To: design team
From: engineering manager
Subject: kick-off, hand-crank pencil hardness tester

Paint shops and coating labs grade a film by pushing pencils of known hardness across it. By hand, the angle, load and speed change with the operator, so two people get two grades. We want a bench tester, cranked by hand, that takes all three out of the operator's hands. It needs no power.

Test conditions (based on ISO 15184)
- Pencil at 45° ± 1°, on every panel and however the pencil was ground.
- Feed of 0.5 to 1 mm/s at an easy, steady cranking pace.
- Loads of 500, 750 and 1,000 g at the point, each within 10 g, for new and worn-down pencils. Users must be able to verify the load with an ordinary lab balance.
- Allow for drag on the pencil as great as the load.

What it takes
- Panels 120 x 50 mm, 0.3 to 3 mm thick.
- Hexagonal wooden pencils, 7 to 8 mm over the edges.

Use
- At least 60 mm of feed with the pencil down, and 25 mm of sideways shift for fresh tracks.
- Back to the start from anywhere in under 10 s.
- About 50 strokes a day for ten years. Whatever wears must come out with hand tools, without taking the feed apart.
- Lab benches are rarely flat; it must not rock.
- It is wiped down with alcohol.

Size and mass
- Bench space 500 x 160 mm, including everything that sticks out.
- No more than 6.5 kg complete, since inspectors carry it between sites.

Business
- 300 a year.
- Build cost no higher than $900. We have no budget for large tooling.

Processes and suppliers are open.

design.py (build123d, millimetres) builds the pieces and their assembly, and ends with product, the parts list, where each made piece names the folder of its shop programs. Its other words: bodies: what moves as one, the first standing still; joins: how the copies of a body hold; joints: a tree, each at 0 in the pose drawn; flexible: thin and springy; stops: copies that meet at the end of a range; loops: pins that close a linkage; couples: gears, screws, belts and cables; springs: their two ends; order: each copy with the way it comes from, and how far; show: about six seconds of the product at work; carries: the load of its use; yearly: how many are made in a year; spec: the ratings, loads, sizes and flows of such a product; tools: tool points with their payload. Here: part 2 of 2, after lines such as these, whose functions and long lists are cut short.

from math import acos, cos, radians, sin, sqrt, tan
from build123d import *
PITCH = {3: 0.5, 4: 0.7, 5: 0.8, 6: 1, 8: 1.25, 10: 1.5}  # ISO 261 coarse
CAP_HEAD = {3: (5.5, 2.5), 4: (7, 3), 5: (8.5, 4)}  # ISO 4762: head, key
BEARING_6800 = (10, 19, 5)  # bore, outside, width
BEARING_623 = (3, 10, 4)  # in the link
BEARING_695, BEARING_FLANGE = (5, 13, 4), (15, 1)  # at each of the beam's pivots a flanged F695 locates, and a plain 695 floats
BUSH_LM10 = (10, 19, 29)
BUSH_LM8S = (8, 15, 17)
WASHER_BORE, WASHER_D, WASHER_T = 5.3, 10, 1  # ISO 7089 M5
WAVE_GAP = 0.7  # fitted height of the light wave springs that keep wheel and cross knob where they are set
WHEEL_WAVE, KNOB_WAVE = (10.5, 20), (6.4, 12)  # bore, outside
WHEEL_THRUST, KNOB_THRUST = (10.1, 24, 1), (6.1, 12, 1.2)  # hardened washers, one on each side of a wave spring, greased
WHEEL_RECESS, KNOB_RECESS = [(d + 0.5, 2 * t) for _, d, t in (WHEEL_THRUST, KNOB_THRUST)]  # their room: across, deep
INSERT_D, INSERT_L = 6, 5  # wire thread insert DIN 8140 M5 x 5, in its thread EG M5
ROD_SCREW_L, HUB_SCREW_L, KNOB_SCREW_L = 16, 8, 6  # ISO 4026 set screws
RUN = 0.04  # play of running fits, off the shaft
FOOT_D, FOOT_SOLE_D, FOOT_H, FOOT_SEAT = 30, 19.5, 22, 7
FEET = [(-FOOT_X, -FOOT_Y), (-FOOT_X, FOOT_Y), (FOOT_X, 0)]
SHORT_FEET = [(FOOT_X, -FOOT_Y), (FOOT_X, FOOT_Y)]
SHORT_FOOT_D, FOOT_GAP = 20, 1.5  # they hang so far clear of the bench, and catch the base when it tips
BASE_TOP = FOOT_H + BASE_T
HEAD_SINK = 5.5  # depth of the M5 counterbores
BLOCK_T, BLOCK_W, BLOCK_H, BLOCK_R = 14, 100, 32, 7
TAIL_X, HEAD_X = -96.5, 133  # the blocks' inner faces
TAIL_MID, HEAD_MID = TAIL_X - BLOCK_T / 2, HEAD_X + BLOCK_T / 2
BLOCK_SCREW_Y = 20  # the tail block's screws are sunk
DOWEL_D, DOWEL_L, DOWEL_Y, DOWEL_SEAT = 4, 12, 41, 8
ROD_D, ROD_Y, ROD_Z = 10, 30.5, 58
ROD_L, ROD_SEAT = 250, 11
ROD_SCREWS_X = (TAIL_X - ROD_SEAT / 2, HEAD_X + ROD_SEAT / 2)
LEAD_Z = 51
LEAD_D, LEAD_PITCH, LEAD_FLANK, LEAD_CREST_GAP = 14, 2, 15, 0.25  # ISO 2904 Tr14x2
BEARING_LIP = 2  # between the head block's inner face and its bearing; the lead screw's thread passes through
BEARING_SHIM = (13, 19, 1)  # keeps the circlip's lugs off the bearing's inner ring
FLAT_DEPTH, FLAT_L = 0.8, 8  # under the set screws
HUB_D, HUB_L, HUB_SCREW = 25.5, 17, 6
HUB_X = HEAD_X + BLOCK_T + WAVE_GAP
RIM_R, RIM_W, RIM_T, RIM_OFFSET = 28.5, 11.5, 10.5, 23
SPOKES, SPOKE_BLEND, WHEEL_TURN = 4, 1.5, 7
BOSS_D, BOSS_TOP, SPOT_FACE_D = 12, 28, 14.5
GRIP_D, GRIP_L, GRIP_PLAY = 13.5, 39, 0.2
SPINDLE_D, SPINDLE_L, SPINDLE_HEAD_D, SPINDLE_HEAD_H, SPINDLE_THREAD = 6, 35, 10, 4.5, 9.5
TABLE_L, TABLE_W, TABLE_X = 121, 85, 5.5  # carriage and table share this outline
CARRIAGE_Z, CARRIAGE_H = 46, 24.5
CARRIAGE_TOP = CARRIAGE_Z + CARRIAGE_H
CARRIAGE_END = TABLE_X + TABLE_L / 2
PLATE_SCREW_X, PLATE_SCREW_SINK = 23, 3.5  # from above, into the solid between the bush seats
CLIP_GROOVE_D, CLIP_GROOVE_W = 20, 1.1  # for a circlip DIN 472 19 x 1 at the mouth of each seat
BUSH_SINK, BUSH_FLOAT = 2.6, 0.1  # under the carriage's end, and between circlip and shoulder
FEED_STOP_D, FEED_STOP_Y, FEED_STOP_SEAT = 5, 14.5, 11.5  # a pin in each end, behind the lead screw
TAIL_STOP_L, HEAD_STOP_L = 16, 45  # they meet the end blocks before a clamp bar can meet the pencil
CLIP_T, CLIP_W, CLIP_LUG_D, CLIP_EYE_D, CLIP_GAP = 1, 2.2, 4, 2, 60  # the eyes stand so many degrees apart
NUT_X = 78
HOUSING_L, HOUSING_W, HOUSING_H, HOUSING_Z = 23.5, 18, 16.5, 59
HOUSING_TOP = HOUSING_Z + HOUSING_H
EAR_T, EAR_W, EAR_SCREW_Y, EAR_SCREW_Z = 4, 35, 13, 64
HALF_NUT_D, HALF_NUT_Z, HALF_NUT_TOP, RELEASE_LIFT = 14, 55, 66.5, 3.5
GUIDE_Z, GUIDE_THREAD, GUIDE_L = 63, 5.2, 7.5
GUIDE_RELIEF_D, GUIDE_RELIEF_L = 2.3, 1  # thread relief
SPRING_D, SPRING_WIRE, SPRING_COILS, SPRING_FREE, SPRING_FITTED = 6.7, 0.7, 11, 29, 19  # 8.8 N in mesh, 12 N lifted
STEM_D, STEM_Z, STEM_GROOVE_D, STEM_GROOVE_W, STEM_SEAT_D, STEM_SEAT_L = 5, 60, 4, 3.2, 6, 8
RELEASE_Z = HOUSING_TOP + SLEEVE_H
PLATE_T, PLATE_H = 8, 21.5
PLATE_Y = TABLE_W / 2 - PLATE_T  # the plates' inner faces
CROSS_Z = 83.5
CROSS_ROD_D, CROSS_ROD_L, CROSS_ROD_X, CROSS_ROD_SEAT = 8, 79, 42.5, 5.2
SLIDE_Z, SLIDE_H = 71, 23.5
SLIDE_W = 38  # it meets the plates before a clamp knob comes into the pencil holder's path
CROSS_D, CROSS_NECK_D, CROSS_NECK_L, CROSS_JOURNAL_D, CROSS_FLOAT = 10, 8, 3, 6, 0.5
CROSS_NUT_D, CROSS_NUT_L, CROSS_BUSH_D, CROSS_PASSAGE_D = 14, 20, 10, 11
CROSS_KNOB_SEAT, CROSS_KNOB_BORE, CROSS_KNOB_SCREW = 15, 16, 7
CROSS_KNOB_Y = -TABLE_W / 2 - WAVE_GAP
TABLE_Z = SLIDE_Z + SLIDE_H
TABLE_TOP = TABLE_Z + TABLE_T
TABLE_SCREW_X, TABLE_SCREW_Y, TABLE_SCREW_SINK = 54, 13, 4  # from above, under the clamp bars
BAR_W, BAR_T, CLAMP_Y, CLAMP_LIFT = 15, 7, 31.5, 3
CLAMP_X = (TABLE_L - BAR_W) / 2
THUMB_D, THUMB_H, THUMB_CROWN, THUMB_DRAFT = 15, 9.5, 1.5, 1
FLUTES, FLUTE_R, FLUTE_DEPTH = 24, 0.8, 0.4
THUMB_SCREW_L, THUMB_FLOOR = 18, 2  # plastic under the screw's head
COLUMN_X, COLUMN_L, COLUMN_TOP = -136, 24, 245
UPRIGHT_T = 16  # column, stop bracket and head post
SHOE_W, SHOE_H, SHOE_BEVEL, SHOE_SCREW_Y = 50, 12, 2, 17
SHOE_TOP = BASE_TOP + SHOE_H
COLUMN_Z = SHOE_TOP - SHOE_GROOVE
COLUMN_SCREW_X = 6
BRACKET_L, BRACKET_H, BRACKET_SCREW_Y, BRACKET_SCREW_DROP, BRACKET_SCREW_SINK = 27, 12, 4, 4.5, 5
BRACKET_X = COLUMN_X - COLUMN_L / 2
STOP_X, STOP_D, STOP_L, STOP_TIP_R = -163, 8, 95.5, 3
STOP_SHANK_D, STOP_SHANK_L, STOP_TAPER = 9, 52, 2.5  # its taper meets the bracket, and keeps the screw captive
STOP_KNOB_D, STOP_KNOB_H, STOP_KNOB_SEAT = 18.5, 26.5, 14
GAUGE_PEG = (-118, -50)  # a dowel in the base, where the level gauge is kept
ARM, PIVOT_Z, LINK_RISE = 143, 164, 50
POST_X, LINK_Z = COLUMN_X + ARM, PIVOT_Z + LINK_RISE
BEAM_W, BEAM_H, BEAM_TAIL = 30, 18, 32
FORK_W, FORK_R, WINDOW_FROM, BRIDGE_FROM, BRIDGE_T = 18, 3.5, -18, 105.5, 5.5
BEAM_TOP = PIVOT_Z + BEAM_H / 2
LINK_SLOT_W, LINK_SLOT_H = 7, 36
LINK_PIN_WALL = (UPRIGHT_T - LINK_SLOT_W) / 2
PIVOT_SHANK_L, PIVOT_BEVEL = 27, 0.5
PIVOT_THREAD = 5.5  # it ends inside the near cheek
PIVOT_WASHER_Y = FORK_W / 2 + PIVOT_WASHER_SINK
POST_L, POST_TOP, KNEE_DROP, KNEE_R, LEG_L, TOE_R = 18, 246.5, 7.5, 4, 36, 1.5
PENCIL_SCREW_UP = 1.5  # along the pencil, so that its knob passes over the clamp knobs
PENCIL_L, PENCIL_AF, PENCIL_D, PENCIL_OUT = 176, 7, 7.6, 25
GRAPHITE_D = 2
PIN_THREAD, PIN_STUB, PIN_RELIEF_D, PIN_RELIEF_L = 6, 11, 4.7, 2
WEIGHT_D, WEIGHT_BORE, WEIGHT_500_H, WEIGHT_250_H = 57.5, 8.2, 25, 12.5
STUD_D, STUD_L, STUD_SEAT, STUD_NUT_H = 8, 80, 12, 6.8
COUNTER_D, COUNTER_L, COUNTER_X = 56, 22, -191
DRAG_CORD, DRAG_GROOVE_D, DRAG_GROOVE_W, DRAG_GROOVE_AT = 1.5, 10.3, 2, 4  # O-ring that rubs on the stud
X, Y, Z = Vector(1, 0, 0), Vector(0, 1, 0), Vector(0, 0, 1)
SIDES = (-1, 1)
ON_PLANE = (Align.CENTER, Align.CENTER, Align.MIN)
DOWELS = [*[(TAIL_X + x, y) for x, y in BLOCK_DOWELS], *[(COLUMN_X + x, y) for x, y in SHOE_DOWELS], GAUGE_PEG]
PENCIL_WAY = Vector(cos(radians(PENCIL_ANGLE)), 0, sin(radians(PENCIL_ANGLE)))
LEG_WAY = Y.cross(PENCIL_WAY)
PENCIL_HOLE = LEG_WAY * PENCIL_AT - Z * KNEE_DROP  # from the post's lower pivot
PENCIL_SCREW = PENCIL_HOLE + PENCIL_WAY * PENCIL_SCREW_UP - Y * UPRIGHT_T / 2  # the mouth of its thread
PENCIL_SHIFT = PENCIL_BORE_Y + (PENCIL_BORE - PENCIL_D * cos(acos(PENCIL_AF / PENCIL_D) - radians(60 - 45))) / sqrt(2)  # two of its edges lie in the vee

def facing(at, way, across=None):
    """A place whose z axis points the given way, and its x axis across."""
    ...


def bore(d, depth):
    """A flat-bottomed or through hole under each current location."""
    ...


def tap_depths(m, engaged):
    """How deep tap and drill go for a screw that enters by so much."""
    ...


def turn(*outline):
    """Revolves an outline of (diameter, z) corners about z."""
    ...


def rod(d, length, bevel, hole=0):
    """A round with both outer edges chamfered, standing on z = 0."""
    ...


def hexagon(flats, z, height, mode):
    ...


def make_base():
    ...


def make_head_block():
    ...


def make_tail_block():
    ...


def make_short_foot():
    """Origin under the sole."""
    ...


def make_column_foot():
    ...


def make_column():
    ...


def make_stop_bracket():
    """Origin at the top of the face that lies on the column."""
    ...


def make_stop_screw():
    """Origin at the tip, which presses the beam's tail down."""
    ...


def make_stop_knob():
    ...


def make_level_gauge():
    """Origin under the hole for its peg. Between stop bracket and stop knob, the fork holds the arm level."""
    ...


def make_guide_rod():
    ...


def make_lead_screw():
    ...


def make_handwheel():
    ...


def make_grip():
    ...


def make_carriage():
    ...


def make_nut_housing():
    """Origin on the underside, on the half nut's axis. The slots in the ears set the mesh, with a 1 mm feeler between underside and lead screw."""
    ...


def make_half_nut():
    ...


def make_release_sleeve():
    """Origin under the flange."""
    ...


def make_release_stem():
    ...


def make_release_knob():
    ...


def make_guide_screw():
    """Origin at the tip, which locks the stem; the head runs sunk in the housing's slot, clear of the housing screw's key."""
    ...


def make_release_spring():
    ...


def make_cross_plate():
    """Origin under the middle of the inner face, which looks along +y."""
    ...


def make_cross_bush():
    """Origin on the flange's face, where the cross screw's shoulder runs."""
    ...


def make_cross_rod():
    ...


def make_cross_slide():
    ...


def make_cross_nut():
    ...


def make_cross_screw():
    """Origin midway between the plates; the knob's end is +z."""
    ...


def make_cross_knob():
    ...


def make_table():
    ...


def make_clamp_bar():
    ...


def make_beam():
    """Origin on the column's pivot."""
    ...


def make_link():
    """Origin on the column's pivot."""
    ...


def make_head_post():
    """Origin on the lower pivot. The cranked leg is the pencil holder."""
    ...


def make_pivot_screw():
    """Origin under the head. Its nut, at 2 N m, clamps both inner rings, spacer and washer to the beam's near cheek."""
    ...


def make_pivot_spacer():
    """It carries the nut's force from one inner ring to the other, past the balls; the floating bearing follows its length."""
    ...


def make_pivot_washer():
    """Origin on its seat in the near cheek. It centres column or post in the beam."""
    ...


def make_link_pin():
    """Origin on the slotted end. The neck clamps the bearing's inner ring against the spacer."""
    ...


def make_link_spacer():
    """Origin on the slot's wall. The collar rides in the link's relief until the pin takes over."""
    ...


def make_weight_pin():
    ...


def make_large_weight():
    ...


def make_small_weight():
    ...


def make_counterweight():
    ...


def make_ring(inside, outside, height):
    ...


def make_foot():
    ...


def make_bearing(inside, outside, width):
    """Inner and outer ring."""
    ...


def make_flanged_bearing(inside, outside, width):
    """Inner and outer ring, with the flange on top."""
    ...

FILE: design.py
def make_ball_bush(inside, outside, length):
    with BuildPart() as bush:
        rod(outside, length, 0.3, inside + RUN)
        with Locations((0, 0, length), facing((0, 0, 0), -Z)):
            bore(outside - 3, 0.5)  # the seals lie below the rim
    return bush.part


def make_circlip():
    """As it sits in its groove, with the gap toward +x."""
    r = CLIP_GROOVE_D / 2
    with BuildPart() as clip:
        with BuildSketch():
            Circle(r)
            Circle(r - CLIP_W, mode=Mode.SUBTRACT)
            Polygon((0, 0), *[(r, s * r * tan(radians(CLIP_GAP / 2))) for s in SIDES], align=None, mode=Mode.SUBTRACT)
            with PolarLocations(r - CLIP_W, 2, -CLIP_GAP / 2, CLIP_GAP, endpoint=True):
                Circle(CLIP_LUG_D / 2)
                Circle(CLIP_EYE_D / 2, mode=Mode.SUBTRACT)
        extrude(amount=CLIP_T)
    return clip.part


def shank(m, length):
    return [(0, -length), (0.76 * m, -length), (m, 0.12 * m - length), (m, 0)]


def make_cap_screw(m, length):
    head, key = CAP_HEAD[m]
    with BuildPart() as screw:
        turn(*shank(m, length), (head, 0), (head, 0.9 * m), (head - 0.16 * m, m), (0, m))
        hexagon(key, m, -0.55 * m, Mode.SUBTRACT)
    return screw.part


def make_set_screw(m, length):
    with BuildPart() as screw:
        turn(*shank(m, length), (0, 0))
        hexagon(m / 2, 0, -0.6 * m, Mode.SUBTRACT)
    return screw.part


def make_nut(m, flats, height):
    with BuildPart() as nut:
        rod(flats * 1.2, height, flats * 0.1, m)
        hexagon(flats, 0, height, Mode.INTERSECT)
    return nut.part


def make_thumb_screw():
    with BuildPart() as screw:
        add(make_nut(0, 8, 3.5))
        turn(*shank(5, THUMB_SCREW_L), (0, 0))
    return screw.part


def make_thumb_knob():
    """The fluted plastic head of a thumb screw."""
    lean = THUMB_H * tan(radians(THUMB_DRAFT))
    rim = (THUMB_D / 2 - lean * (1 - THUMB_CROWN / THUMB_H), THUMB_H - THUMB_CROWN)
    with BuildPart() as knob:
        with BuildSketch(Plane.XZ):
            with BuildLine():
                Polyline((0, THUMB_H), (0, 0), (THUMB_D / 2, 0), rim)
                TangentArc((0, THUMB_H), rim, tangent=(1, 0))
            make_face()
            fillet(vertices().sort_by(Axis.Y)[-2], 1)
        revolve(axis=Axis.Z)
        with PolarLocations(THUMB_D / 2 + FLUTE_R - FLUTE_DEPTH, FLUTES, 180 / FLUTES):
            Cone(FLUTE_R, FLUTE_R + lean, THUMB_H, align=ON_PLANE, mode=Mode.SUBTRACT)
        with Locations((0, 0, THUMB_FLOOR)):
            add(make_thumb_screw(), mode=Mode.SUBTRACT)
    return knob.part


def make_grip_spindle():
    top = SPINDLE_L + SPINDLE_HEAD_H
    with BuildPart() as screw:
        turn(*shank(5, SPINDLE_THREAD), (SPINDLE_D, 0), (SPINDLE_D, SPINDLE_L), (SPINDLE_HEAD_D, SPINDLE_L), (SPINDLE_HEAD_D, top - 0.5),
             (SPINDLE_HEAD_D - 1, top), (0, top))
        hexagon(3, top, -2.5, Mode.SUBTRACT)
    return screw.part


def make_dowel(d, length):
    with BuildPart() as pin:
        rod(d, length, 0.1 * d)
    return pin.part


def make_balance_stud():
    with BuildPart() as stud:
        turn(*shank(STUD_D, STUD_L), (0, 0))
    return stud.part


def make_drag_ring():
    with BuildPart() as ring:
        Torus((STUD_D + DRAG_CORD) / 2, DRAG_CORD / 2)
    return ring.part


def make_pencil():
    with BuildPart() as pencil:
        Cylinder(PENCIL_D / 2, PENCIL_L, align=ON_PLANE)
        hexagon(PENCIL_AF, 0, PENCIL_L, Mode.INTERSECT)
        with Locations((0, 0, PENCIL_L)):
            bore(GRAPHITE_D, PENCIL_L)
    return pencil.part


def make_pencil_core():
    with BuildPart() as core:
        Cylinder(GRAPHITE_D / 2, PENCIL_L, align=ON_PLANE)
    return core.part


# ---- Places that assembly and product share
LOWER_PIVOT = Vector(POST_X, 0, PIVOT_Z)
PENCIL_GRIP = LOWER_PIVOT + PENCIL_HOLE + Y * PENCIL_SHIFT
PENCIL_CLAMP = PENCIL_GRIP + PENCIL_WAY * PENCIL_SCREW_UP - Y * PENCIL_AF / 2  # the thumb screw's tip
PENCIL_TIP = PENCIL_GRIP - PENCIL_WAY * (POST_L / 2 + PENCIL_OUT)
CLAMPS = [(TABLE_X + end * CLAMP_X, s * CLAMP_Y, TABLE_TOP + BAR_T) for end in SIDES for s in SIDES]
TAIL_END = COLUMN_X - BEAM_TAIL
STOP_KNOB_Z = BEAM_TOP + STOP_L - STOP_KNOB_SEAT
GRIP_WAY = -Z.rotate(Axis.X, -WHEEL_TURN)

if __name__ == "__main__":
    foot, short_foot, guide_rod, cross_plate, cross_bush, cross_rod = make_foot(), make_short_foot(), make_guide_rod(), make_cross_plate(), make_cross_bush(), make_cross_rod()
    clamp_bar, thumb_knob, thumb_screw, small_weight = make_clamp_bar(), make_thumb_knob(), make_thumb_screw(), make_small_weight()
    pivot_screw, pivot_nut, link_pin, link_spacer = make_pivot_screw(), make_nut(5, 8, 2.5), make_link_pin(), make_link_spacer()
    pivot_spacer, pivot_washer, circlip = make_pivot_spacer(), make_pivot_washer(), make_circlip()
    screw_inner, screw_outer = make_bearing(*BEARING_6800)
    pivot_inner, pivot_outer = make_flanged_bearing(*BEARING_695)
    floating_inner, floating_outer = make_bearing(*BEARING_695)
    link_inner, link_outer = make_bearing(*BEARING_623)
    feed_bush, slide_bush = make_ball_bush(*BUSH_LM10), make_ball_bush(*BUSH_LM8S)
    m3x12, m3x25, m4x12 = make_cap_screw(3, 12), make_cap_screw(3, 25), make_cap_screw(4, 12)
    m5x16, m5x20, m5x25 = make_cap_screw(5, 16), make_cap_screw(5, 20), make_cap_screw(5, 25)
    rod_screw, dowel, washer = make_set_screw(5, ROD_SCREW_L), make_dowel(DOWEL_D, DOWEL_L), make_ring(WASHER_BORE, WASHER_D, WASHER_T)
    wheel_thrust, knob_thrust = make_ring(*WHEEL_THRUST), make_ring(*KNOB_THRUST)

    corners = [(end, s) for end in SIDES for s in SIDES]
    crank = facing((TAIL_X, 0, LEAD_Z), X, Z) * Rot(0, 0, -WHEEL_TURN)
    wheel = crank * Pos(0, 0, HUB_X - TAIL_X)
    cross_knob = facing((TABLE_X, CROSS_KNOB_Y, CROSS_Z), -Y, -X)
    wheel_drag, knob_drag = facing((HEAD_X + BLOCK_T - WHEEL_RECESS[1], 0, LEAD_Z), X), facing((TABLE_X, -TABLE_W / 2, CROSS_Z), -Y)
    tail_stop, head_stop = [facing((TABLE_X + end * (TABLE_L / 2 - FEED_STOP_SEAT), FEED_STOP_Y, LEAD_Z), X * end) for end in SIDES]
    counterweight = facing((COUNTER_X, 0, PIVOT_Z), -X)
    bush_seats = [facing((TABLE_X + end * (TABLE_L / 2 - BUSH_SINK), s * ROD_Y, ROD_Z), X * -end, Z) for end, s in corners]
    screw_bearings = [facing((TAIL_X, 0, LEAD_Z), -X), facing((HEAD_X + BEARING_LIP, 0, LEAD_Z), X)]
    pivots = [facing((x, 0, PIVOT_Z), Y, X) for x in (COLUMN_X, POST_X)]
    link_pivots = [facing((x, 0, LINK_Z), Y, X) for x in (COLUMN_X, POST_X)]
    pivot_bearings, floating_bearings = [[p * facing((0, 0, s * (UPRIGHT_T / 2 - BEARING_695[2])), Z * s) for p in pivots] for s in SIDES]
    link_bearings = [p * Pos(0, 0, -BEARING_623[2] / 2) for p in link_pivots]
    thumbs = [*map(Location, CLAMPS), facing(PENCIL_CLAMP - Y * (THUMB_SCREW_L - THUMB_FLOOR), -Y)]

    assembly = Compound(children=[
        Location((0, 0, FOOT_H)) * make_base(),  # Base-1
        *[Location((x, y, 0)) * foot for x, y in FEET],  # Foot
        *[Location((x, y, FOOT_GAP)) * short_foot for x, y in SHORT_FEET],  # Short foot
        *[facing((x, y, FOOT_H - FOOT_SEAT), -Z) * washer for x, y in FEET + SHORT_FEET],  # Foot washer
        *[facing((x, y, FOOT_H - FOOT_SEAT - WASHER_T), -Z) * m5x16 for x, y in FEET + SHORT_FEET],  # Foot screw
        Location((TAIL_X, 0, BASE_TOP)) * make_tail_block(),  # Tail block-1
        Location((HEAD_X, 0, BASE_TOP), (0, 0, 180)) * make_head_block(),  # Head block-1
        *[Location((x, y, BASE_TOP - DOWEL_L / 2)) * dowel for x, y in DOWELS],  # Dowel
        *[facing((TAIL_MID, s * BLOCK_SCREW_Y, FOOT_H + HEAD_SINK), -Z) * m5x20 for s in SIDES],  # Tail block screw
        *[facing((HEAD_MID, s * BLOCK_SCREW_Y, FOOT_H), -Z) * m5x25 for s in SIDES],  # Head block screw
        *[facing(((TAIL_X + HEAD_X - ROD_L) / 2, s * ROD_Y, ROD_Z), X) * guide_rod for s in SIDES],  # Guide rod
        *[facing((x, s * ROD_Y, ROD_Z - ROD_D / 2 - ROD_SCREW_L), -Z) * rod_screw for x in ROD_SCREWS_X for s in SIDES],  # Rod set screw
        *[place * screw_outer for place in screw_bearings],  # Screw bearing outer
        *[place * screw_inner for place in screw_bearings],  # Screw bearing inner
        screw_bearings[1] * Location((0, 0, BEARING_6800[2])) * make_ring(*BEARING_SHIM),  # Screw shim-1
        screw_bearings[1] * Location((0, 0, BEARING_6800[2] + BEARING_SHIM[2])) * circlip,  # Screw circlip-1
        crank * make_lead_screw(),  # Lead screw-1
        *[wheel_drag * Location((0, 0, z)) * wheel_thrust for z in (0, WHEEL_THRUST[2] + WAVE_GAP)],  # Wheel thrust washer
        wheel_drag * Location((0, 0, WHEEL_THRUST[2])) * make_ring(*WHEEL_WAVE, WAVE_GAP),  # Wheel wave washer-1
        wheel * make_handwheel(),  # Handwheel-1
        wheel * facing((0, BEARING_6800[0] / 2 - FLAT_DEPTH + HUB_SCREW_L, HUB_SCREW), Y) * make_set_screw(4, HUB_SCREW_L),  # Wheel set screw-1
        wheel * Location((-RIM_R, 0, BOSS_TOP - WASHER_T)) * washer,  # Spindle washer-1
        wheel * Location((-RIM_R, 0, BOSS_TOP)) * make_grip_spindle(),  # Grip spindle-1
        wheel * Location((-RIM_R, 0, BOSS_TOP + GRIP_PLAY)) * make_grip(),  # Grip-1

        Location((TABLE_X, 0, CARRIAGE_Z)) * make_carriage(),  # Carriage-1
        *[place * feed_bush for place in bush_seats],  # Feed ball bush
        *[place * Location((0, 0, -CLIP_T)) * circlip for place in bush_seats],  # Bush circlip
        tail_stop * make_dowel(FEED_STOP_D, TAIL_STOP_L),  # Tail stop pin-1
        head_stop * make_dowel(FEED_STOP_D, HEAD_STOP_L),  # Head stop pin-1
        Location((NUT_X, 0, HOUSING_Z)) * make_nut_housing(),  # Nut housing-1
        *[facing((CARRIAGE_END + EAR_T, s * EAR_SCREW_Y, EAR_SCREW_Z), X) * m4x12 for s in SIDES],  # Housing screw
        Location((NUT_X, 0, LEAD_Z)) * make_half_nut(),  # Half nut-1
        Location((NUT_X, 0, HOUSING_TOP)) * make_release_sleeve(),  # Release sleeve-1
        Location((NUT_X, 0, HALF_NUT_TOP)) * make_release_spring(),  # Release spring-1
        Location((NUT_X, 0, STEM_Z)) * make_release_stem(),  # Release stem-1
        Location((NUT_X, 0, RELEASE_Z)) * make_release_knob(),  # Release knob-1
        facing((NUT_X, -STEM_GROOVE_D / 2, GUIDE_Z), -Y, X) * make_guide_screw(),  # Guide screw-1

        *[facing((TABLE_X, s * PLATE_Y, CARRIAGE_TOP), Z, X * -s) * cross_plate for s in SIDES],  # Cross plate
        *[Location((TABLE_X + end * PLATE_SCREW_X, s * (PLATE_Y + PLATE_T / 2), CARRIAGE_TOP + PLATE_H - PLATE_SCREW_SINK)) * m3x25 for end, s in corners],  # Plate screw
        *[facing((TABLE_X, s * PLATE_Y, CROSS_Z), Y * s) * cross_bush for s in SIDES],  # Cross bush
        *[facing((TABLE_X + s * CROSS_ROD_X, -CROSS_ROD_L / 2, CROSS_Z), Y) * cross_rod for s in SIDES],  # Cross rod
        Location((TABLE_X, 0, SLIDE_Z)) * make_cross_slide(),  # Cross slide-1
        *[facing((TABLE_X + end * CROSS_ROD_X, s * SLIDE_W / 2, CROSS_Z), Y * -s) * slide_bush for end, s in corners],  # Cross ball bush
        facing((TABLE_X, -SLIDE_W / 2, CROSS_Z), Y) * make_cross_nut(),  # Cross nut-1
        facing((TABLE_X, 0, CROSS_Z), -Y, -X) * make_cross_screw(),  # Cross screw-1
        *[knob_drag * Location((0, 0, z)) * knob_thrust for z in (0, KNOB_THRUST[2] + WAVE_GAP)],  # Knob thrust washer
        knob_drag * Location((0, 0, KNOB_THRUST[2])) * make_ring(*KNOB_WAVE, WAVE_GAP),  # Knob wave washer-1
        cross_knob * make_cross_knob(),  # Cross knob-1
        cross_knob * facing((0, CROSS_JOURNAL_D / 2 - FLAT_DEPTH + KNOB_SCREW_L, CROSS_KNOB_SCREW), Y) * make_set_screw(4, KNOB_SCREW_L),  # Knob set screw-1
        Location((TABLE_X, 0, TABLE_Z)) * make_table(),  # Table-1
        *[Location((TABLE_X + end * TABLE_SCREW_X, s * TABLE_SCREW_Y, TABLE_TOP - TABLE_SCREW_SINK)) * m3x12 for end, s in corners],  # Table screw
        *[Location((TABLE_X + end * CLAMP_X, 0, TABLE_TOP)) * clamp_bar for end in SIDES],  # Clamp bar
        *[place * thumb_knob for place in thumbs],  # Thumb knob
        *[place * Location((0, 0, THUMB_FLOOR)) * thumb_screw for place in thumbs],  # Thumb screw

        Location((COLUMN_X, 0, BASE_TOP)) * make_column_foot(),  # Column foot-1
        *[Location((COLUMN_X, s * SHOE_SCREW_Y, SHOE_TOP - HEAD_SINK)) * m5x16 for s in SIDES],  # Column foot screw
        Location((COLUMN_X, 0, COLUMN_Z)) * make_column(),  # Column-1
        *[facing((COLUMN_X + s * COLUMN_SCREW_X, 0, BASE_TOP + HEAD_SINK), -Z) * m5x16 for s in SIDES],  # Column screw
        Location((BRACKET_X, 0, COLUMN_TOP)) * make_stop_bracket(),  # Stop bracket-1
        *[facing((BRACKET_X + COLUMN_L - BRACKET_SCREW_SINK, s * BRACKET_SCREW_Y, COLUMN_TOP - BRACKET_SCREW_DROP), X) * m3x25 for s in SIDES],  # Bracket screw
        Location((STOP_X, 0, BEAM_TOP)) * make_stop_screw(),  # Stop screw-1
        Location((STOP_X, 0, STOP_KNOB_Z)) * make_stop_knob(),  # Stop knob-1
        Location((*GAUGE_PEG, BASE_TOP)) * make_level_gauge(),  # Level gauge-1

        Location((COLUMN_X, 0, PIVOT_Z)) * make_beam(),  # Beam-1
        Location((COLUMN_X, 0, LINK_Z)) * make_link(),  # Link-1
        Location(LOWER_PIVOT) * make_head_post(),  # Head post-1
        facing(LOWER_PIVOT + PENCIL_SCREW, Y) * make_ring(5, INSERT_D, INSERT_L),  # Thread insert-1
        *[place * Location((0, 0, BEARING_695[2] - UPRIGHT_T / 2)) * pivot_spacer for place in pivots],  # Pivot spacer
        *[place * Location((0, 0, -PIVOT_WASHER_Y)) * pivot_washer for place in pivots],  # Pivot washer
        *[place * pivot_outer for place in pivot_bearings],  # Pivot bearing outer
        *[place * pivot_inner for place in pivot_bearings],  # Pivot bearing inner
        *[place * floating_outer for place in floating_bearings],  # Floating bearing outer
        *[place * floating_inner for place in floating_bearings],  # Floating bearing inner
        *[place * Location((0, 0, UPRIGHT_T / 2)) * pivot_screw for place in pivots],  # Pivot screw
        *[place * facing((0, 0, -BEAM_W / 2), -Z, Y) * pivot_nut for place in pivots],  # Pivot nut
        *[place * link_outer for place in link_bearings],  # Link bearing outer
        *[place * link_inner for place in link_bearings],  # Link bearing inner
        *[place * Location((0, 0, UPRIGHT_T / 2)) * link_pin for place in link_pivots],  # Link pin
        *[place * Location((0, 0, -LINK_SLOT_W / 2)) * link_spacer for place in link_pivots],  # Link spacer
        facing((TAIL_END + STUD_SEAT, 0, PIVOT_Z), X) * make_balance_stud(),  # Balance stud-1
        facing((TAIL_END, 0, PIVOT_Z), -X, Z) * make_nut(STUD_D, 13, STUD_NUT_H),  # Stud nut-1
        counterweight * make_counterweight(),  # Counterweight-1
        counterweight * Location((0, 0, DRAG_GROOVE_AT)) * make_drag_ring(),  # Drag ring-1
        Location((POST_X, 0, POST_TOP)) * make_weight_pin(),  # Weight pin-1
        Location((POST_X, 0, POST_TOP)) * make_large_weight(),  # Large weight-1
        *[Location((POST_X, 0, POST_TOP + WEIGHT_500_H + k * WEIGHT_250_H)) * small_weight for k in range(2)],  # Small weight
        facing(PENCIL_TIP, PENCIL_WAY, LEG_WAY) * make_pencil(),  # Pencil-1
        facing(PENCIL_TIP, PENCIL_WAY, LEG_WAY) * make_pencil_core(),  # Pencil core-1
    ])


# ---- Product
def made(name, material, finish, *threads):
    piece = {"folder": name.lower().replace(" ", "_"), "material": material, "finish": finish}
    return {name: piece | ({"threads": list(threads)} if threads else {})}


def thread(male, m, start, way, length, pitch=None):
    return {"male": male, "d": m, "pitch": pitch or PITCH[m], "from": list(start), "to": list(Vector(start) + way * length)}


def copies(name, *numbers):
    return [f"{name}-{n}" for n in numbers]


def bearing(name, n):
    return [f"{name} bearing outer-{n}", f"{name} bearing inner-{n}"]


def thumb(n):
    return [f"Thumb screw-{n}", f"Thumb knob-{n}"]


def put(what, way=None, travel=40):
    return {"put": [what] if isinstance(what, str) else what} | ({} if way is None else {"from": list(way), "travel": travel})


def joint(name, kind, on, moves, at, axis, **more):
    return {"name": name, "type": kind, "on": on, "moves": moves, "at": list(at), "axis": list(axis), **more}


def turned(travel, pitch):
    """Degrees of a screw for each end of a travel."""
    return [round(360 * mm / pitch, 1) for mm in travel]


def arm_at(angle):
    """The arm at an angle, and the stop screw turned to where its tip meets the beam's tail."""
    a = radians(angle)
    rise = (COLUMN_X - STOP_X) * tan(a) + (STOP_SHANK_D / 2 - STOP_TIP_R) * abs(tan(a)) + (BEAM_H / 2 + STOP_TIP_R) * (1 / cos(a) - 1)
    return {"arm": angle, "stop screw": turned([rise], PITCH[STOP_D])[0]}


ALUMINIUM = ("aluminium 6061-T6", "anodised aluminium")
STAINLESS = ("stainless steel 303", "stainless steel")
POLISHED = ("stainless steel 304", "polished stainless steel")
SHAFTING = ("hardened shaft steel", "chrome")
WAVE_SPRING = {"material": "spring steel", "finish": "blackened steel", "grams": 0.2}
THRUST_WASHER = {"material": "spring steel", "finish": "steel"}
THUMB_SCREW = {"bought": "knurled thumb screw M5x16 with plastic head 15"}
PIVOT_BEARING = {"bought": "flanged ball bearing F695ZZ, 5 x 13 x 4, flange 15 x 1", "material": "bearing steel 100Cr6", "finish": "steel"}
BALL_BUSH = {"material": "bearing steel 100Cr6", "finish": "blackened steel"}
TEST_PENCIL = {"bought": "hexagonal test pencil 7 x 176", "prop": True}
BRASS = ("brass C360", "brass")

FEED_TRAVEL = [TAIL_X - (CARRIAGE_END - TABLE_L) + TAIL_STOP_L - FEED_STOP_SEAT, HEAD_X - CARRIAGE_END - HEAD_STOP_L + FEED_STOP_SEAT]
CROSS_TRAVEL = [s * (PLATE_Y - SLIDE_W / 2) for s in SIDES]
STOP_TRAVEL = [COLUMN_TOP - STOP_KNOB_Z, COLUMN_TOP - BRACKET_H - BEAM_TOP - STOP_SHANK_L]
COUNTER_TRAVEL = [COUNTER_X - TAIL_END + STUD_NUT_H, COUNTER_X - (TAIL_END + STUD_SEAT - STUD_L)]
ARM_SWING = [-25, 2.2]  # from the beam's tail on the column to the pencil on the bare table; the stop screw lifts it to -22.3
PENCIL_TRAVEL = [-7.7, PENCIL_OUT + POST_L]  # from the bare table until it leaves the holder
CLAMP_OPEN = 360 * CLAMP_LIFT / PITCH[5]
STOP_CLEAR = 540  # degrees back at which the stop screw has let go of the beam

product = {
    "name": "Hand-crank pencil hardness tester",
    "yearly": 300,
    "pieces": {
        **made("Base", *ALUMINIUM),
        **made("Tail block", *ALUMINIUM),
        **made("Head block", *ALUMINIUM),
        **made("Guide rod", *SHAFTING),
        **made("Lead screw", "steel C45", "blackened steel"),
        **made("Handwheel", "aluminium A356", "polished aluminium"),
        **made("Grip", "acetal (POM)", "black plastic"),
        **made("Carriage", *ALUMINIUM),
        **made("Nut housing", *ALUMINIUM),
        **made("Half nut", *BRASS, thread(False, 3, (0, -HALF_NUT_D / 2, GUIDE_Z - LEAD_Z), Y, (HALF_NUT_D - STEM_D) / 2)),
        **made("Release sleeve", *STAINLESS),
        **made("Release spring", "stainless steel 304", "stainless steel"),
        **made("Release stem", *STAINLESS),
        **made("Release knob", *ALUMINIUM),
        **made("Guide screw", *STAINLESS, thread(True, 3, (0, 0, 0), Z, GUIDE_THREAD - GUIDE_RELIEF_L)),
        **made("Cross plate", *ALUMINIUM),
        **made("Cross bush", *BRASS),
        **made("Cross rod", *SHAFTING),
        **made("Cross slide", *ALUMINIUM),
        **made("Cross nut", *BRASS, thread(False, CROSS_D, (0, 0, 0), Z, CROSS_NUT_L)),
        **made("Cross screw", *STAINLESS, thread(True, CROSS_D, (0, 0, CROSS_NECK_L - PLATE_Y), Z, 2 * (PLATE_Y - CROSS_NECK_L))),
        **made("Cross knob", *ALUMINIUM),
        **made("Table", *ALUMINIUM),
        **made("Clamp bar", *ALUMINIUM),
        **made("Short foot", "acetal (POM)", "black plastic"),
        **made("Level gauge", *ALUMINIUM),
        **made("Column foot", *ALUMINIUM),
        **made("Column", *ALUMINIUM, thread(False, 5, (0, UPRIGHT_T / 2, LINK_Z - COLUMN_Z), -Y, LINK_PIN_WALL)),
        **made("Stop bracket", *ALUMINIUM, thread(False, STOP_D, (STOP_X - BRACKET_X, 0, 0), -Z, BRACKET_H)),
        **made("Stop screw", *STAINLESS, thread(True, STOP_D, (0, 0, STOP_L), -Z, STOP_L - STOP_SHANK_L)),
        **made("Stop knob", *ALUMINIUM, thread(False, STOP_D, (0, 0, 0), Z, tap_depths(STOP_D, STOP_KNOB_SEAT)[0])),
        **made("Beam", *ALUMINIUM, thread(False, STUD_D, (-BEAM_TAIL, 0, 0), X, BEAM_TAIL + WINDOW_FROM)),
        **made("Link", *ALUMINIUM),
        **made("Head post", *ALUMINIUM, thread(False, 5, (0, UPRIGHT_T / 2, LINK_RISE), -Y, LINK_PIN_WALL),
               thread(False, PIN_THREAD, (0, 0, POST_TOP - PIVOT_Z), -Z, POST_TOP - LINK_Z - LINK_SLOT_H / 2),
               thread(False, INSERT_D, PENCIL_SCREW, Y, INSERT_L, PITCH[5])),
        **made("Pivot screw", "stainless steel 17-4PH", "stainless steel", thread(True, 5, (0, 0, -PIVOT_SHANK_L), Z, PIVOT_THREAD)),  # bar bought aged, H1075
        **made("Pivot spacer", *BRASS),
        **made("Pivot washer", *STAINLESS),
        **made("Link pin", *STAINLESS, thread(True, 5, (0, 0, 0), -Z, LINK_PIN_WALL)),
        **made("Link spacer", *BRASS),
        **made("Counterweight", *POLISHED, thread(False, STUD_D, (0, 0, 0), Z, COUNTER_L)),
        **made("Weight pin", *STAINLESS, thread(True, PIN_THREAD, (0, 0, -PIN_STUB), Z, PIN_STUB - PIN_RELIEF_L)),
        **made("Large weight", *POLISHED),
        **made("Small weight", *POLISHED),

        "Foot": {"bought": "screw-on rubber foot 30 x 22", "material": "rubber NBR", "finish": "black rubber", "grams": 13},
        "Foot washer": {"bought": "ISO7089 M5"},
        "Foot screw": {"bought": "ISO4762 M5x16"},
        "Dowel": {"bought": "ISO2338 4x12"},
        "Tail block screw": {"bought": "ISO4762 M5x20"},
        "Head block screw": {"bought": "ISO4762 M5x25", "finish": "stainless steel"},
        "Rod set screw": {"bought": "ISO4026 M5x16"},
        "Screw bearing outer": {"bought": "BEARING 6800"},
        "Screw bearing inner": {"bought": "BEARING 6800"},
        "Screw shim": {"bought": "shim ring DIN 988, 13 x 19 x 1", **THRUST_WASHER, "grams": 1.2},
        "Screw circlip": {"bought": "internal circlip DIN 472 19 x 1", "material": "spring steel", "finish": "blackened steel", "grams": 0.8, "flexible": True},
        "Wheel wave washer": {"bought": "wave spring washer 10.5 x 20, free height 1.6, 20 N", **WAVE_SPRING},
        "Wheel thrust washer": {"bought": "hardened thrust washer AS 1024, 10 x 24 x 1", **THRUST_WASHER, "grams": 3},
        "Wheel set screw": {"bought": "ISO4026 M4x8", "finish": "blackened steel"},
        "Spindle washer": {"bought": "ISO7089 M5"},
        "Grip spindle": {"bought": "shoulder screw ISO 7379 6 x 35, M5, class 12.9", "material": "alloy steel 42CrMo4", "finish": "steel", "grams": 12,
                         "threads": [thread(True, 5, (0, 0, 0), -Z, SPINDLE_THREAD)]},
        "Feed ball bush": {"bought": "linear ball bush LM10UU", **BALL_BUSH, "grams": 30},
        "Bush circlip": {"bought": "internal circlip DIN 472 19 x 1", "material": "spring steel", "finish": "blackened steel", "grams": 0.8, "flexible": True},
        "Tail stop pin": {"bought": "ISO2338 5x16"},
        "Head stop pin": {"bought": "ISO2338 5x45"},
        "Housing screw": {"bought": "ISO4762 M4x12", "finish": "stainless steel"},
        "Plate screw": {"bought": "ISO4762 M3x25"},
        "Cross ball bush": {"bought": "linear ball bush LM8SUU", **BALL_BUSH, "grams": 11},
        "Knob wave washer": {"bought": "wave spring washer 6.4 x 12, free height 1.2, 15 N", **WAVE_SPRING},
        "Knob thrust washer": {"bought": "hardened support washer DIN 988 S, 6 x 12 x 1.2", **THRUST_WASHER, "grams": 0.8},
        "Knob set screw": {"bought": "ISO4026 M4x6"},
        "Table screw": {"bought": "ISO4762 M3x12"},
        "Thumb knob": {**THUMB_SCREW, "material": "ABS", "finish": "#f2a818 plastic", "grams": 1.3},
        "Thumb screw": {**THUMB_SCREW, "material": "cold-heading steel C10C", "finish": "zinc steel", "grams": 4,
                        "threads": [thread(True, 5, (0, 0, -THUMB_FLOOR), -Z, THUMB_SCREW_L - THUMB_FLOOR)]},
        "Thread insert": {"bought": "wire thread insert DIN 8140 M5 x 5", "material": "stainless steel 304", "finish": "stainless steel", "grams": 0.3,
                          "threads": [thread(True, INSERT_D, (0, 0, 0), Z, INSERT_L, PITCH[5]), thread(False, 5, (0, 0, 0), Z, INSERT_L)]},
        "Column foot screw": {"bought": "ISO4762 M5x16", "finish": "stainless steel"},
        "Column screw": {"bought": "ISO4762 M5x16"},
        "Bracket screw": {"bought": "ISO4762 M3x25"},
        "Pivot bearing outer": {**PIVOT_BEARING, "grams": 2},
        "Pivot bearing inner": {**PIVOT_BEARING, "grams": 0.8},
        "Floating bearing outer": {"bought": "BEARING 695"},
        "Floating bearing inner": {"bought": "BEARING 695"},
        "Link bearing outer": {"bought": "BEARING 623"},
        "Link bearing inner": {"bought": "BEARING 623"},
        "Pivot nut": {"bought": "ISO4035 M5", "finish": "stainless steel"},
        "Balance stud": {"bought": "ROD M8x80", "finish": "stainless steel"},
        "Stud nut": {"bought": "ISO4032 M8", "finish": "stainless steel"},
        "Drag ring": {"bought": "ORING 8x1.5"},
        "Pencil": {**TEST_PENCIL, "material": "cedar", "finish": "#3c1420 paint", "grams": 4},
        "Pencil core": {**TEST_PENCIL, "material": "graphite", "finish": "graphite", "grams": 1},
    },
    "bodies": {
        "frame": ["Base-1"],
        "crank": ["Lead screw-1", "Handwheel-1", "Wheel set screw-1", "Wheel thrust washer-2", "Spindle washer-1", "Grip spindle-1",
                  *copies("Screw bearing inner", 1, 2)],
        "grip": ["Grip-1"],
        "carriage": ["Carriage-1", "Nut housing-1", "Release sleeve-1", "Release spring-1", "Knob wave washer-1", *copies("Feed ball bush", 1, 2, 3, 4),
                     *copies("Housing screw", 1, 2), *copies("Cross plate", 1, 2), *copies("Plate screw", 1, 2, 3, 4),
                     *copies("Cross bush", 1, 2), *copies("Cross rod", 1, 2), *copies("Bush circlip", 1, 2, 3, 4),
                     "Knob thrust washer-1", "Tail stop pin-1", "Head stop pin-1"],
        "half nut": ["Half nut-1", "Release stem-1", "Release knob-1", "Guide screw-1"],
        "cross screw": ["Cross screw-1", "Cross knob-1", "Knob set screw-1", "Knob thrust washer-2"],
        "table": ["Cross slide-1", "Table-1", "Cross nut-1", *copies("Cross ball bush", 1, 2, 3, 4), *copies("Table screw", 1, 2, 3, 4)],
        **{f"clamp bar {n}": [f"Clamp bar-{n}"] for n in (1, 2)},
        **{f"thumb screw {n}": thumb(n) for n in range(1, 6)},
        "stop screw": ["Stop screw-1", "Stop knob-1"],
        "beam": ["Beam-1", "Balance stud-1", "Stud nut-1", *copies("Pivot screw", 1, 2), *copies("Pivot nut", 1, 2), *copies("Pivot washer", 1, 2),
                 *copies("Pivot bearing inner", 1, 2), *copies("Pivot spacer", 1, 2), *copies("Floating bearing inner", 1, 2)],
        "link": ["Link-1", *copies("Link bearing outer", 1, 2)],
        "head": ["Head post-1", "Link pin-2", "Link spacer-2", "Link bearing inner-2", "Weight pin-1", "Large weight-1", *copies("Small weight", 1, 2),
                 "Thread insert-1", "Pivot bearing outer-2", "Floating bearing outer-2"],
        "counterweight": ["Counterweight-1", "Drag ring-1"],
        "pencil": ["Pencil-1", "Pencil core-1"],
    },
    # Threadlocker on the pivot nuts, link pins, guide screw, grip spindle, weight pin, foot screws and set screws
    "joins": [
        *[[f"Dowel-{n}", "Base-1", "press"] for n in range(1, 6)],
        ["Screw bearing outer-1", "Tail block-1", "press"],
        ["Screw circlip-1", "Head block-1", "snap"],
        *[[f"Bush circlip-{n}", "Carriage-1", "snap"] for n in range(1, 5)],
        ["Tail stop pin-1", "Carriage-1", "press"],
        ["Head stop pin-1", "Carriage-1", "press"],
        ["Release sleeve-1", "Nut housing-1", "press"],
        ["Release stem-1", "Release knob-1", "press"],
        *[[f"Cross bush-{n}", f"Cross plate-{n}", "press"] for n in (1, 2)],
        *[[f"Cross ball bush-{n}", "Cross slide-1", "glue"] for n in range(1, 5)],
        ["Cross nut-1", "Cross slide-1", "press"],
        ["Pivot bearing outer-1", "Column-1", "glue"],
        ["Pivot bearing outer-2", "Head post-1", "glue"],
        *[[f"Link bearing outer-{n}", "Link-1", "press"] for n in (1, 2)],
        ["Stop knob-1", "Stop screw-1", "glue"],
        # The weights count with the head's body, but lift off its pin singly, for 500, 750 or 1000 g
        ["Large weight-1", "Head post-1", "rests"],
        ["Small weight-1", "Large weight-1", "rests"],
        ["Small weight-2", "Small weight-1", "rests"],
        ["Level gauge-1", "Base-1", "rests"],
    ],
    "joints": [
        joint("crank", "hinge", "frame", "crank", (HEAD_X, 0, LEAD_Z), -X, range=turned(FEED_TRAVEL, LEAD_PITCH),
              holds_by=["Wheel wave washer-1", "Wheel thrust washer-2"]),
        joint("grip", "hinge", "crank", "grip", Vector(HUB_X + BOSS_TOP, 0, LEAD_Z) + GRIP_WAY * RIM_R, X),
        joint("feed", "slide", "frame", "carriage", (TABLE_X, 0, ROD_Z), X, range=FEED_TRAVEL),
        joint("release", "slide", "carriage", "half nut", (NUT_X, 0, GUIDE_Z), Z, range=[0, RELEASE_LIFT]),
        joint("cross knob", "hinge", "carriage", "cross screw", (TABLE_X, -PLATE_Y, CROSS_Z), -Y, range=turned(CROSS_TRAVEL, PITCH[CROSS_D]),
              holds_by=["Knob wave washer-1", "Knob thrust washer-2"]),
        joint("cross feed", "slide", "carriage", "table", (TABLE_X, 0, CROSS_Z), Y, range=CROSS_TRAVEL),
        *[joint(f"clamp screw {n}", "screw", "table", f"thumb screw {n}", at, Z, pitch=PITCH[5], comes_out=True,
                range=turned([0, THUMB_SCREW_L - THUMB_FLOOR - BAR_T], PITCH[5])) for n, at in enumerate(CLAMPS, 1)],
        # The range is for panels up to 3 thick; the bars lift further, and come off with their screws
        *[joint(f"clamp {n}", "slide", "table", f"clamp bar {n}", CLAMPS[2 * n - 1], Z, range=[0, CLAMP_LIFT],
                after={f"clamp screw {k}": CLAMP_OPEN for k in (2 * n - 1, 2 * n)}, holds_by="hand") for n in (1, 2)],
        # Neither waits for the other: the stop screw pushes the beam's tail down, and the arm rests on it or on the pencil
        joint("stop screw", "screw", "frame", "stop screw", (STOP_X, 0, COLUMN_TOP), Z, pitch=PITCH[STOP_D], range=turned(STOP_TRAVEL, PITCH[STOP_D]),
              after={"arm": ARM_SWING[0]}),
        joint("arm", "hinge", "frame", "beam", (COLUMN_X, 0, PIVOT_Z), Y, range=ARM_SWING, after={"stop screw": STOP_CLEAR}, holds_by="load"),
        # Link and head don't turn right round: the parallelogram lets them swing only with the arm
        joint("link", "hinge", "frame", "link", (COLUMN_X, 0, LINK_Z), Y),
        joint("head", "hinge", "beam", "head", LOWER_PIVOT, Y),
        joint("balance", "screw", "beam", "counterweight", (COUNTER_X, 0, PIVOT_Z), -X, pitch=PITCH[STUD_D], range=turned(COUNTER_TRAVEL, PITCH[STUD_D]),
              comes_out=True, holds_by=["Drag ring-1", "Balance stud-1"]),
        joint("pencil screw", "screw", "head", "thumb screw 5", PENCIL_CLAMP, -Y, pitch=PITCH[5], comes_out=True,
              range=turned([0, PENCIL_CLAMP.Y + UPRIGHT_T / 2], PITCH[5])),
        joint("pencil", "slide", "head", "pencil", PENCIL_GRIP, PENCIL_WAY, range=PENCIL_TRAVEL, after={"pencil screw": 360}, comes_out=True,
              holds_by=["Thumb screw-5", "Pencil-1"]),
    ],
    "loops": [{"between": ["link", "head"], "at": [POST_X, 0, LINK_Z], "axis": list(Y)}],
    "couples": [
        # Only while the half nut is down: with it lifted, the carriage slides by hand and the crank turns without end
        {"follows": "feed", "drive": "crank", "ratio": LEAD_PITCH / 360, "between": ["Half nut-1", "Lead screw-1"]},
        {"follows": "cross feed", "drive": "cross knob", "ratio": PITCH[CROSS_D] / 360, "between": ["Cross nut-1", "Cross screw-1"]},
    ],
    "stops": [
        {"joint": "feed", "at": FEED_TRAVEL[0], "between": ["Tail stop pin-1", "Tail block-1"]},
        {"joint": "feed", "at": FEED_TRAVEL[1], "between": ["Head stop pin-1", "Head block-1"]},
        {"joint": "release", "at": 0, "between": ["Release knob-1", "Release sleeve-1"]},
        {"joint": "release", "at": RELEASE_LIFT, "between": ["Half nut-1", "Nut housing-1"]},
        *[{"joint": "cross feed", "at": at, "between": ["Cross slide-1", f"Cross plate-{n}"]} for n, at in enumerate(CROSS_TRAVEL, 1)],
        *[{"joint": "stop screw", "at": at, "between": [copy, "Stop bracket-1"]}
          for at, copy in zip(turned(STOP_TRAVEL, PITCH[STOP_D]), ("Stop knob-1", "Stop screw-1"))],
        {"joint": "arm", "at": ARM_SWING[0], "between": ["Beam-1", "Column-1"]},
        {"joint": "arm", "at": ARM_SWING[1], "between": ["Pencil-1", "Table-1"]},
        {"joint": "pencil", "at": PENCIL_TRAVEL[0], "between": ["Pencil-1", "Table-1"]},
        *[{"joint": f"clamp {n}", "at": 0, "between": [f"Clamp bar-{n}", "Table-1"]} for n in (1, 2)],
        *[{"joint": f"clamp {n}", "at": CLAMP_LIFT, "between": [f"Clamp bar-{n}", f"Thumb knob-{2 * n}"]} for n in (1, 2)],
    ],
    "springs": [{"copy": "Release spring-1", "from": ["carriage", [NUT_X, 0, HALF_NUT_TOP + SPRING_FITTED]], "to": ["half nut", [NUT_X, 0, HALF_NUT_TOP]]}],
    "order": [
        {"group": "front plate", "steps": [put("Cross plate-1"), put("Cross bush-1", Y)]},
        {"group": "rear plate", "steps": [put("Cross plate-2"), put("Cross bush-2", -Y)]},
        {"group": "cross unit", "steps": [
            put("Cross slide-1"), put([*copies("Cross ball bush", 1, 3), "Cross nut-1"], -Y), put(copies("Cross ball bush", 2, 4), Y),
            put(["Cross screw-1", *copies("Cross rod", 1, 2)], -Y, 100), put("@front plate", -Y), put("@rear plate", Y),
            put("Knob thrust washer-1", -Y), put("Knob wave washer-1", -Y), put("Knob thrust washer-2", -Y), put("Cross knob-1", -Y), put("Knob set screw-1", -Z)]},
        {"group": "release knob", "steps": [put("Release knob-1"), put("Release stem-1", Z, 60)]},
        {"group": "release", "steps": [
            put("Nut housing-1"), put("Release sleeve-1", Z), put("Release spring-1", -Z), put("Half nut-1", -Z), put("@release knob", Z), put("Guide screw-1", -Y)]},
        {"group": "tail block", "steps": [put("Tail block-1"), put(bearing("Screw", 1), X)]},
        {"group": "head block", "steps": [put("Head block-1"), put(bearing("Screw", 2), X), put("Screw shim-1", X), put("Screw circlip-1", X)]},
        {"group": "feed unit", "steps": [
            put("Carriage-1"), put("Tail stop pin-1", -X), put("Head stop pin-1", X),
            put(copies("Feed ball bush", 1, 2), -X), put(copies("Feed ball bush", 3, 4), X), put(copies("Bush circlip", 1, 2), -X), put(copies("Bush circlip", 3, 4), X),
            put(copies("Guide rod", 1, 2), X, 200), put("Lead screw-1", -Z), put("@release", Z), put(copies("Housing screw", 1, 2), X),
            put("@tail block", -X), put("@head block", X), put(copies("Rod set screw", 1, 2, 3, 4), -Z)]},
        {"group": "column", "steps": [
            put("Column-1"), put(bearing("Pivot", 1), -Y), put("Pivot spacer-1", Y), put(bearing("Floating", 1), Y),
            put("Column foot-1", -Z), put(copies("Column screw", 1, 2), -Z)]},
        {"group": "beam", "steps": [put("Beam-1"), put(copies("Pivot washer", 1, 2), Y)]},
        {"group": "link", "steps": [put("Link-1"), put(bearing("Link", 1), Y), put(bearing("Link", 2), Y), put(copies("Link spacer", 1, 2), -Y)]},
        {"group": "head", "steps": [
            put("Head post-1"), put(bearing("Pivot", 2), -Y), put("Pivot spacer-2", Y), put(bearing("Floating", 2), Y),
            put("Thread insert-1", -Y), put("Weight pin-1", Z)]},
        {"group": "stop", "steps": [put("Stop bracket-1"), put("Stop screw-1", -Z)]},
        {"group": "counterweight", "steps": [put("Counterweight-1"), put("Drag ring-1", X)]},
        # The rod set screws get their last turn through the base, once the head block has taken up the end play
        put("Base-1"), put(copies("Dowel", 1, 2, 3, 4, 5), Z), put("@feed unit", Z),
        put([*copies("Tail block screw", 1, 2), *copies("Head block screw", 1, 2)], -Z),
        put([*copies("Foot", 1, 2, 3), *copies("Short foot", 1, 2)], -Z),
        put(copies("Foot washer", 1, 2, 3, 4, 5), -Z), put(copies("Foot screw", 1, 2, 3, 4, 5), -Z),
        put("Wheel thrust washer-1", X), put("Wheel wave washer-1", X), put("Wheel thrust washer-2", X),
        put("Handwheel-1", X), put("Wheel set screw-1", GRIP_WAY.cross(X)),
        put("Spindle washer-1", X), put("Grip-1", X), put("Grip spindle-1", X, 50),
        put("@cross unit", Z), put(copies("Plate screw", 1, 2, 3, 4), Z), put("Table-1", Z), put(copies("Table screw", 1, 2, 3, 4), Z),
        put("@column", Z), put(copies("Column foot screw", 1, 2), Z),
        put("@beam", Z, 100), put("Pivot screw-1", Y), put("Pivot nut-1", -Y), put("@link", X), put("Link pin-1", Y),
        put("@head", X), put(["Pivot screw-2", "Link pin-2"], Y), put("Pivot nut-2", -Y),
        put("@stop", Z, 80), put(copies("Bracket screw", 1, 2), X),
        put("Balance stud-1", -X), put("Stud nut-1", -X, 80), put("@counterweight", -X, 60),
        put(copies("Clamp bar", 1, 2), Z, 10), *[put(thumb(n), Z) for n in range(1, 5)],
        put(["Pencil-1", "Pencil core-1"], PENCIL_WAY, 60), put(thumb(5), -Y),
        put("Large weight-1", Z, 70), put("Small weight-1", Z, 70), put("Small weight-2", Z, 70),
        # The stop knob is glued while it rests on the gauge, with the arm level; then the gauge goes on its peg
        put("Stop knob-1", Z), put("Level gauge-1", Z),
    ],
    "show": [
        {"move": arm_at(ARM_SWING[1]), "seconds": 0.6},  # the pencil comes down
        {"move": {"stop screw": STOP_CLEAR}, "seconds": 0.3},
        {"move": {"crank": 1800}, "seconds": 2, "steady": True},  # the scratch
        {"move": arm_at(ARM_SWING[1]), "seconds": 0.2},
        {"move": arm_at(-8), "seconds": 0.9},  # the stop screw lifts the pencil
        {"move": {"crank": -1800, "cross knob": 2880}, "seconds": 1.6},  # back, and on to a fresh track
        {"move": {"release": RELEASE_LIFT}, "seconds": 0.3},
        {"move": {"release": 0, **arm_at(0)}, "seconds": 0.6},
    ],
    "tools": [{"on": "Table-1", "at": [TABLE_X, 0, TABLE_TOP], "payload_kg": 1}],
    "carries": [{"on": ["Table-1"], "newtons": 10}],
    "spec": {
        "size": [450, 140, 312],
        "grams": 5000,
        "mates": [["Guide rod-1", "rod LM10"], ["Carriage-1", "bush seat LM10"], ["Cross rod-1", "rod LM8"]],
        "work": [{"drive": "crank", "by": "hand", "out": "feed", "travel": FEED_TRAVEL[1] - FEED_TRAVEL[0], "newtons": 10},
                 {"drive": "cross knob", "by": "finger", "out": "cross feed", "travel": 2 * CROSS_TRAVEL[1], "newtons": 5}],
        "loads": [{"on": "Table-1", "newtons": 10, "way": [-1, 0, 0], "at": [TABLE_X, 0, TABLE_TOP]}],
    },
}
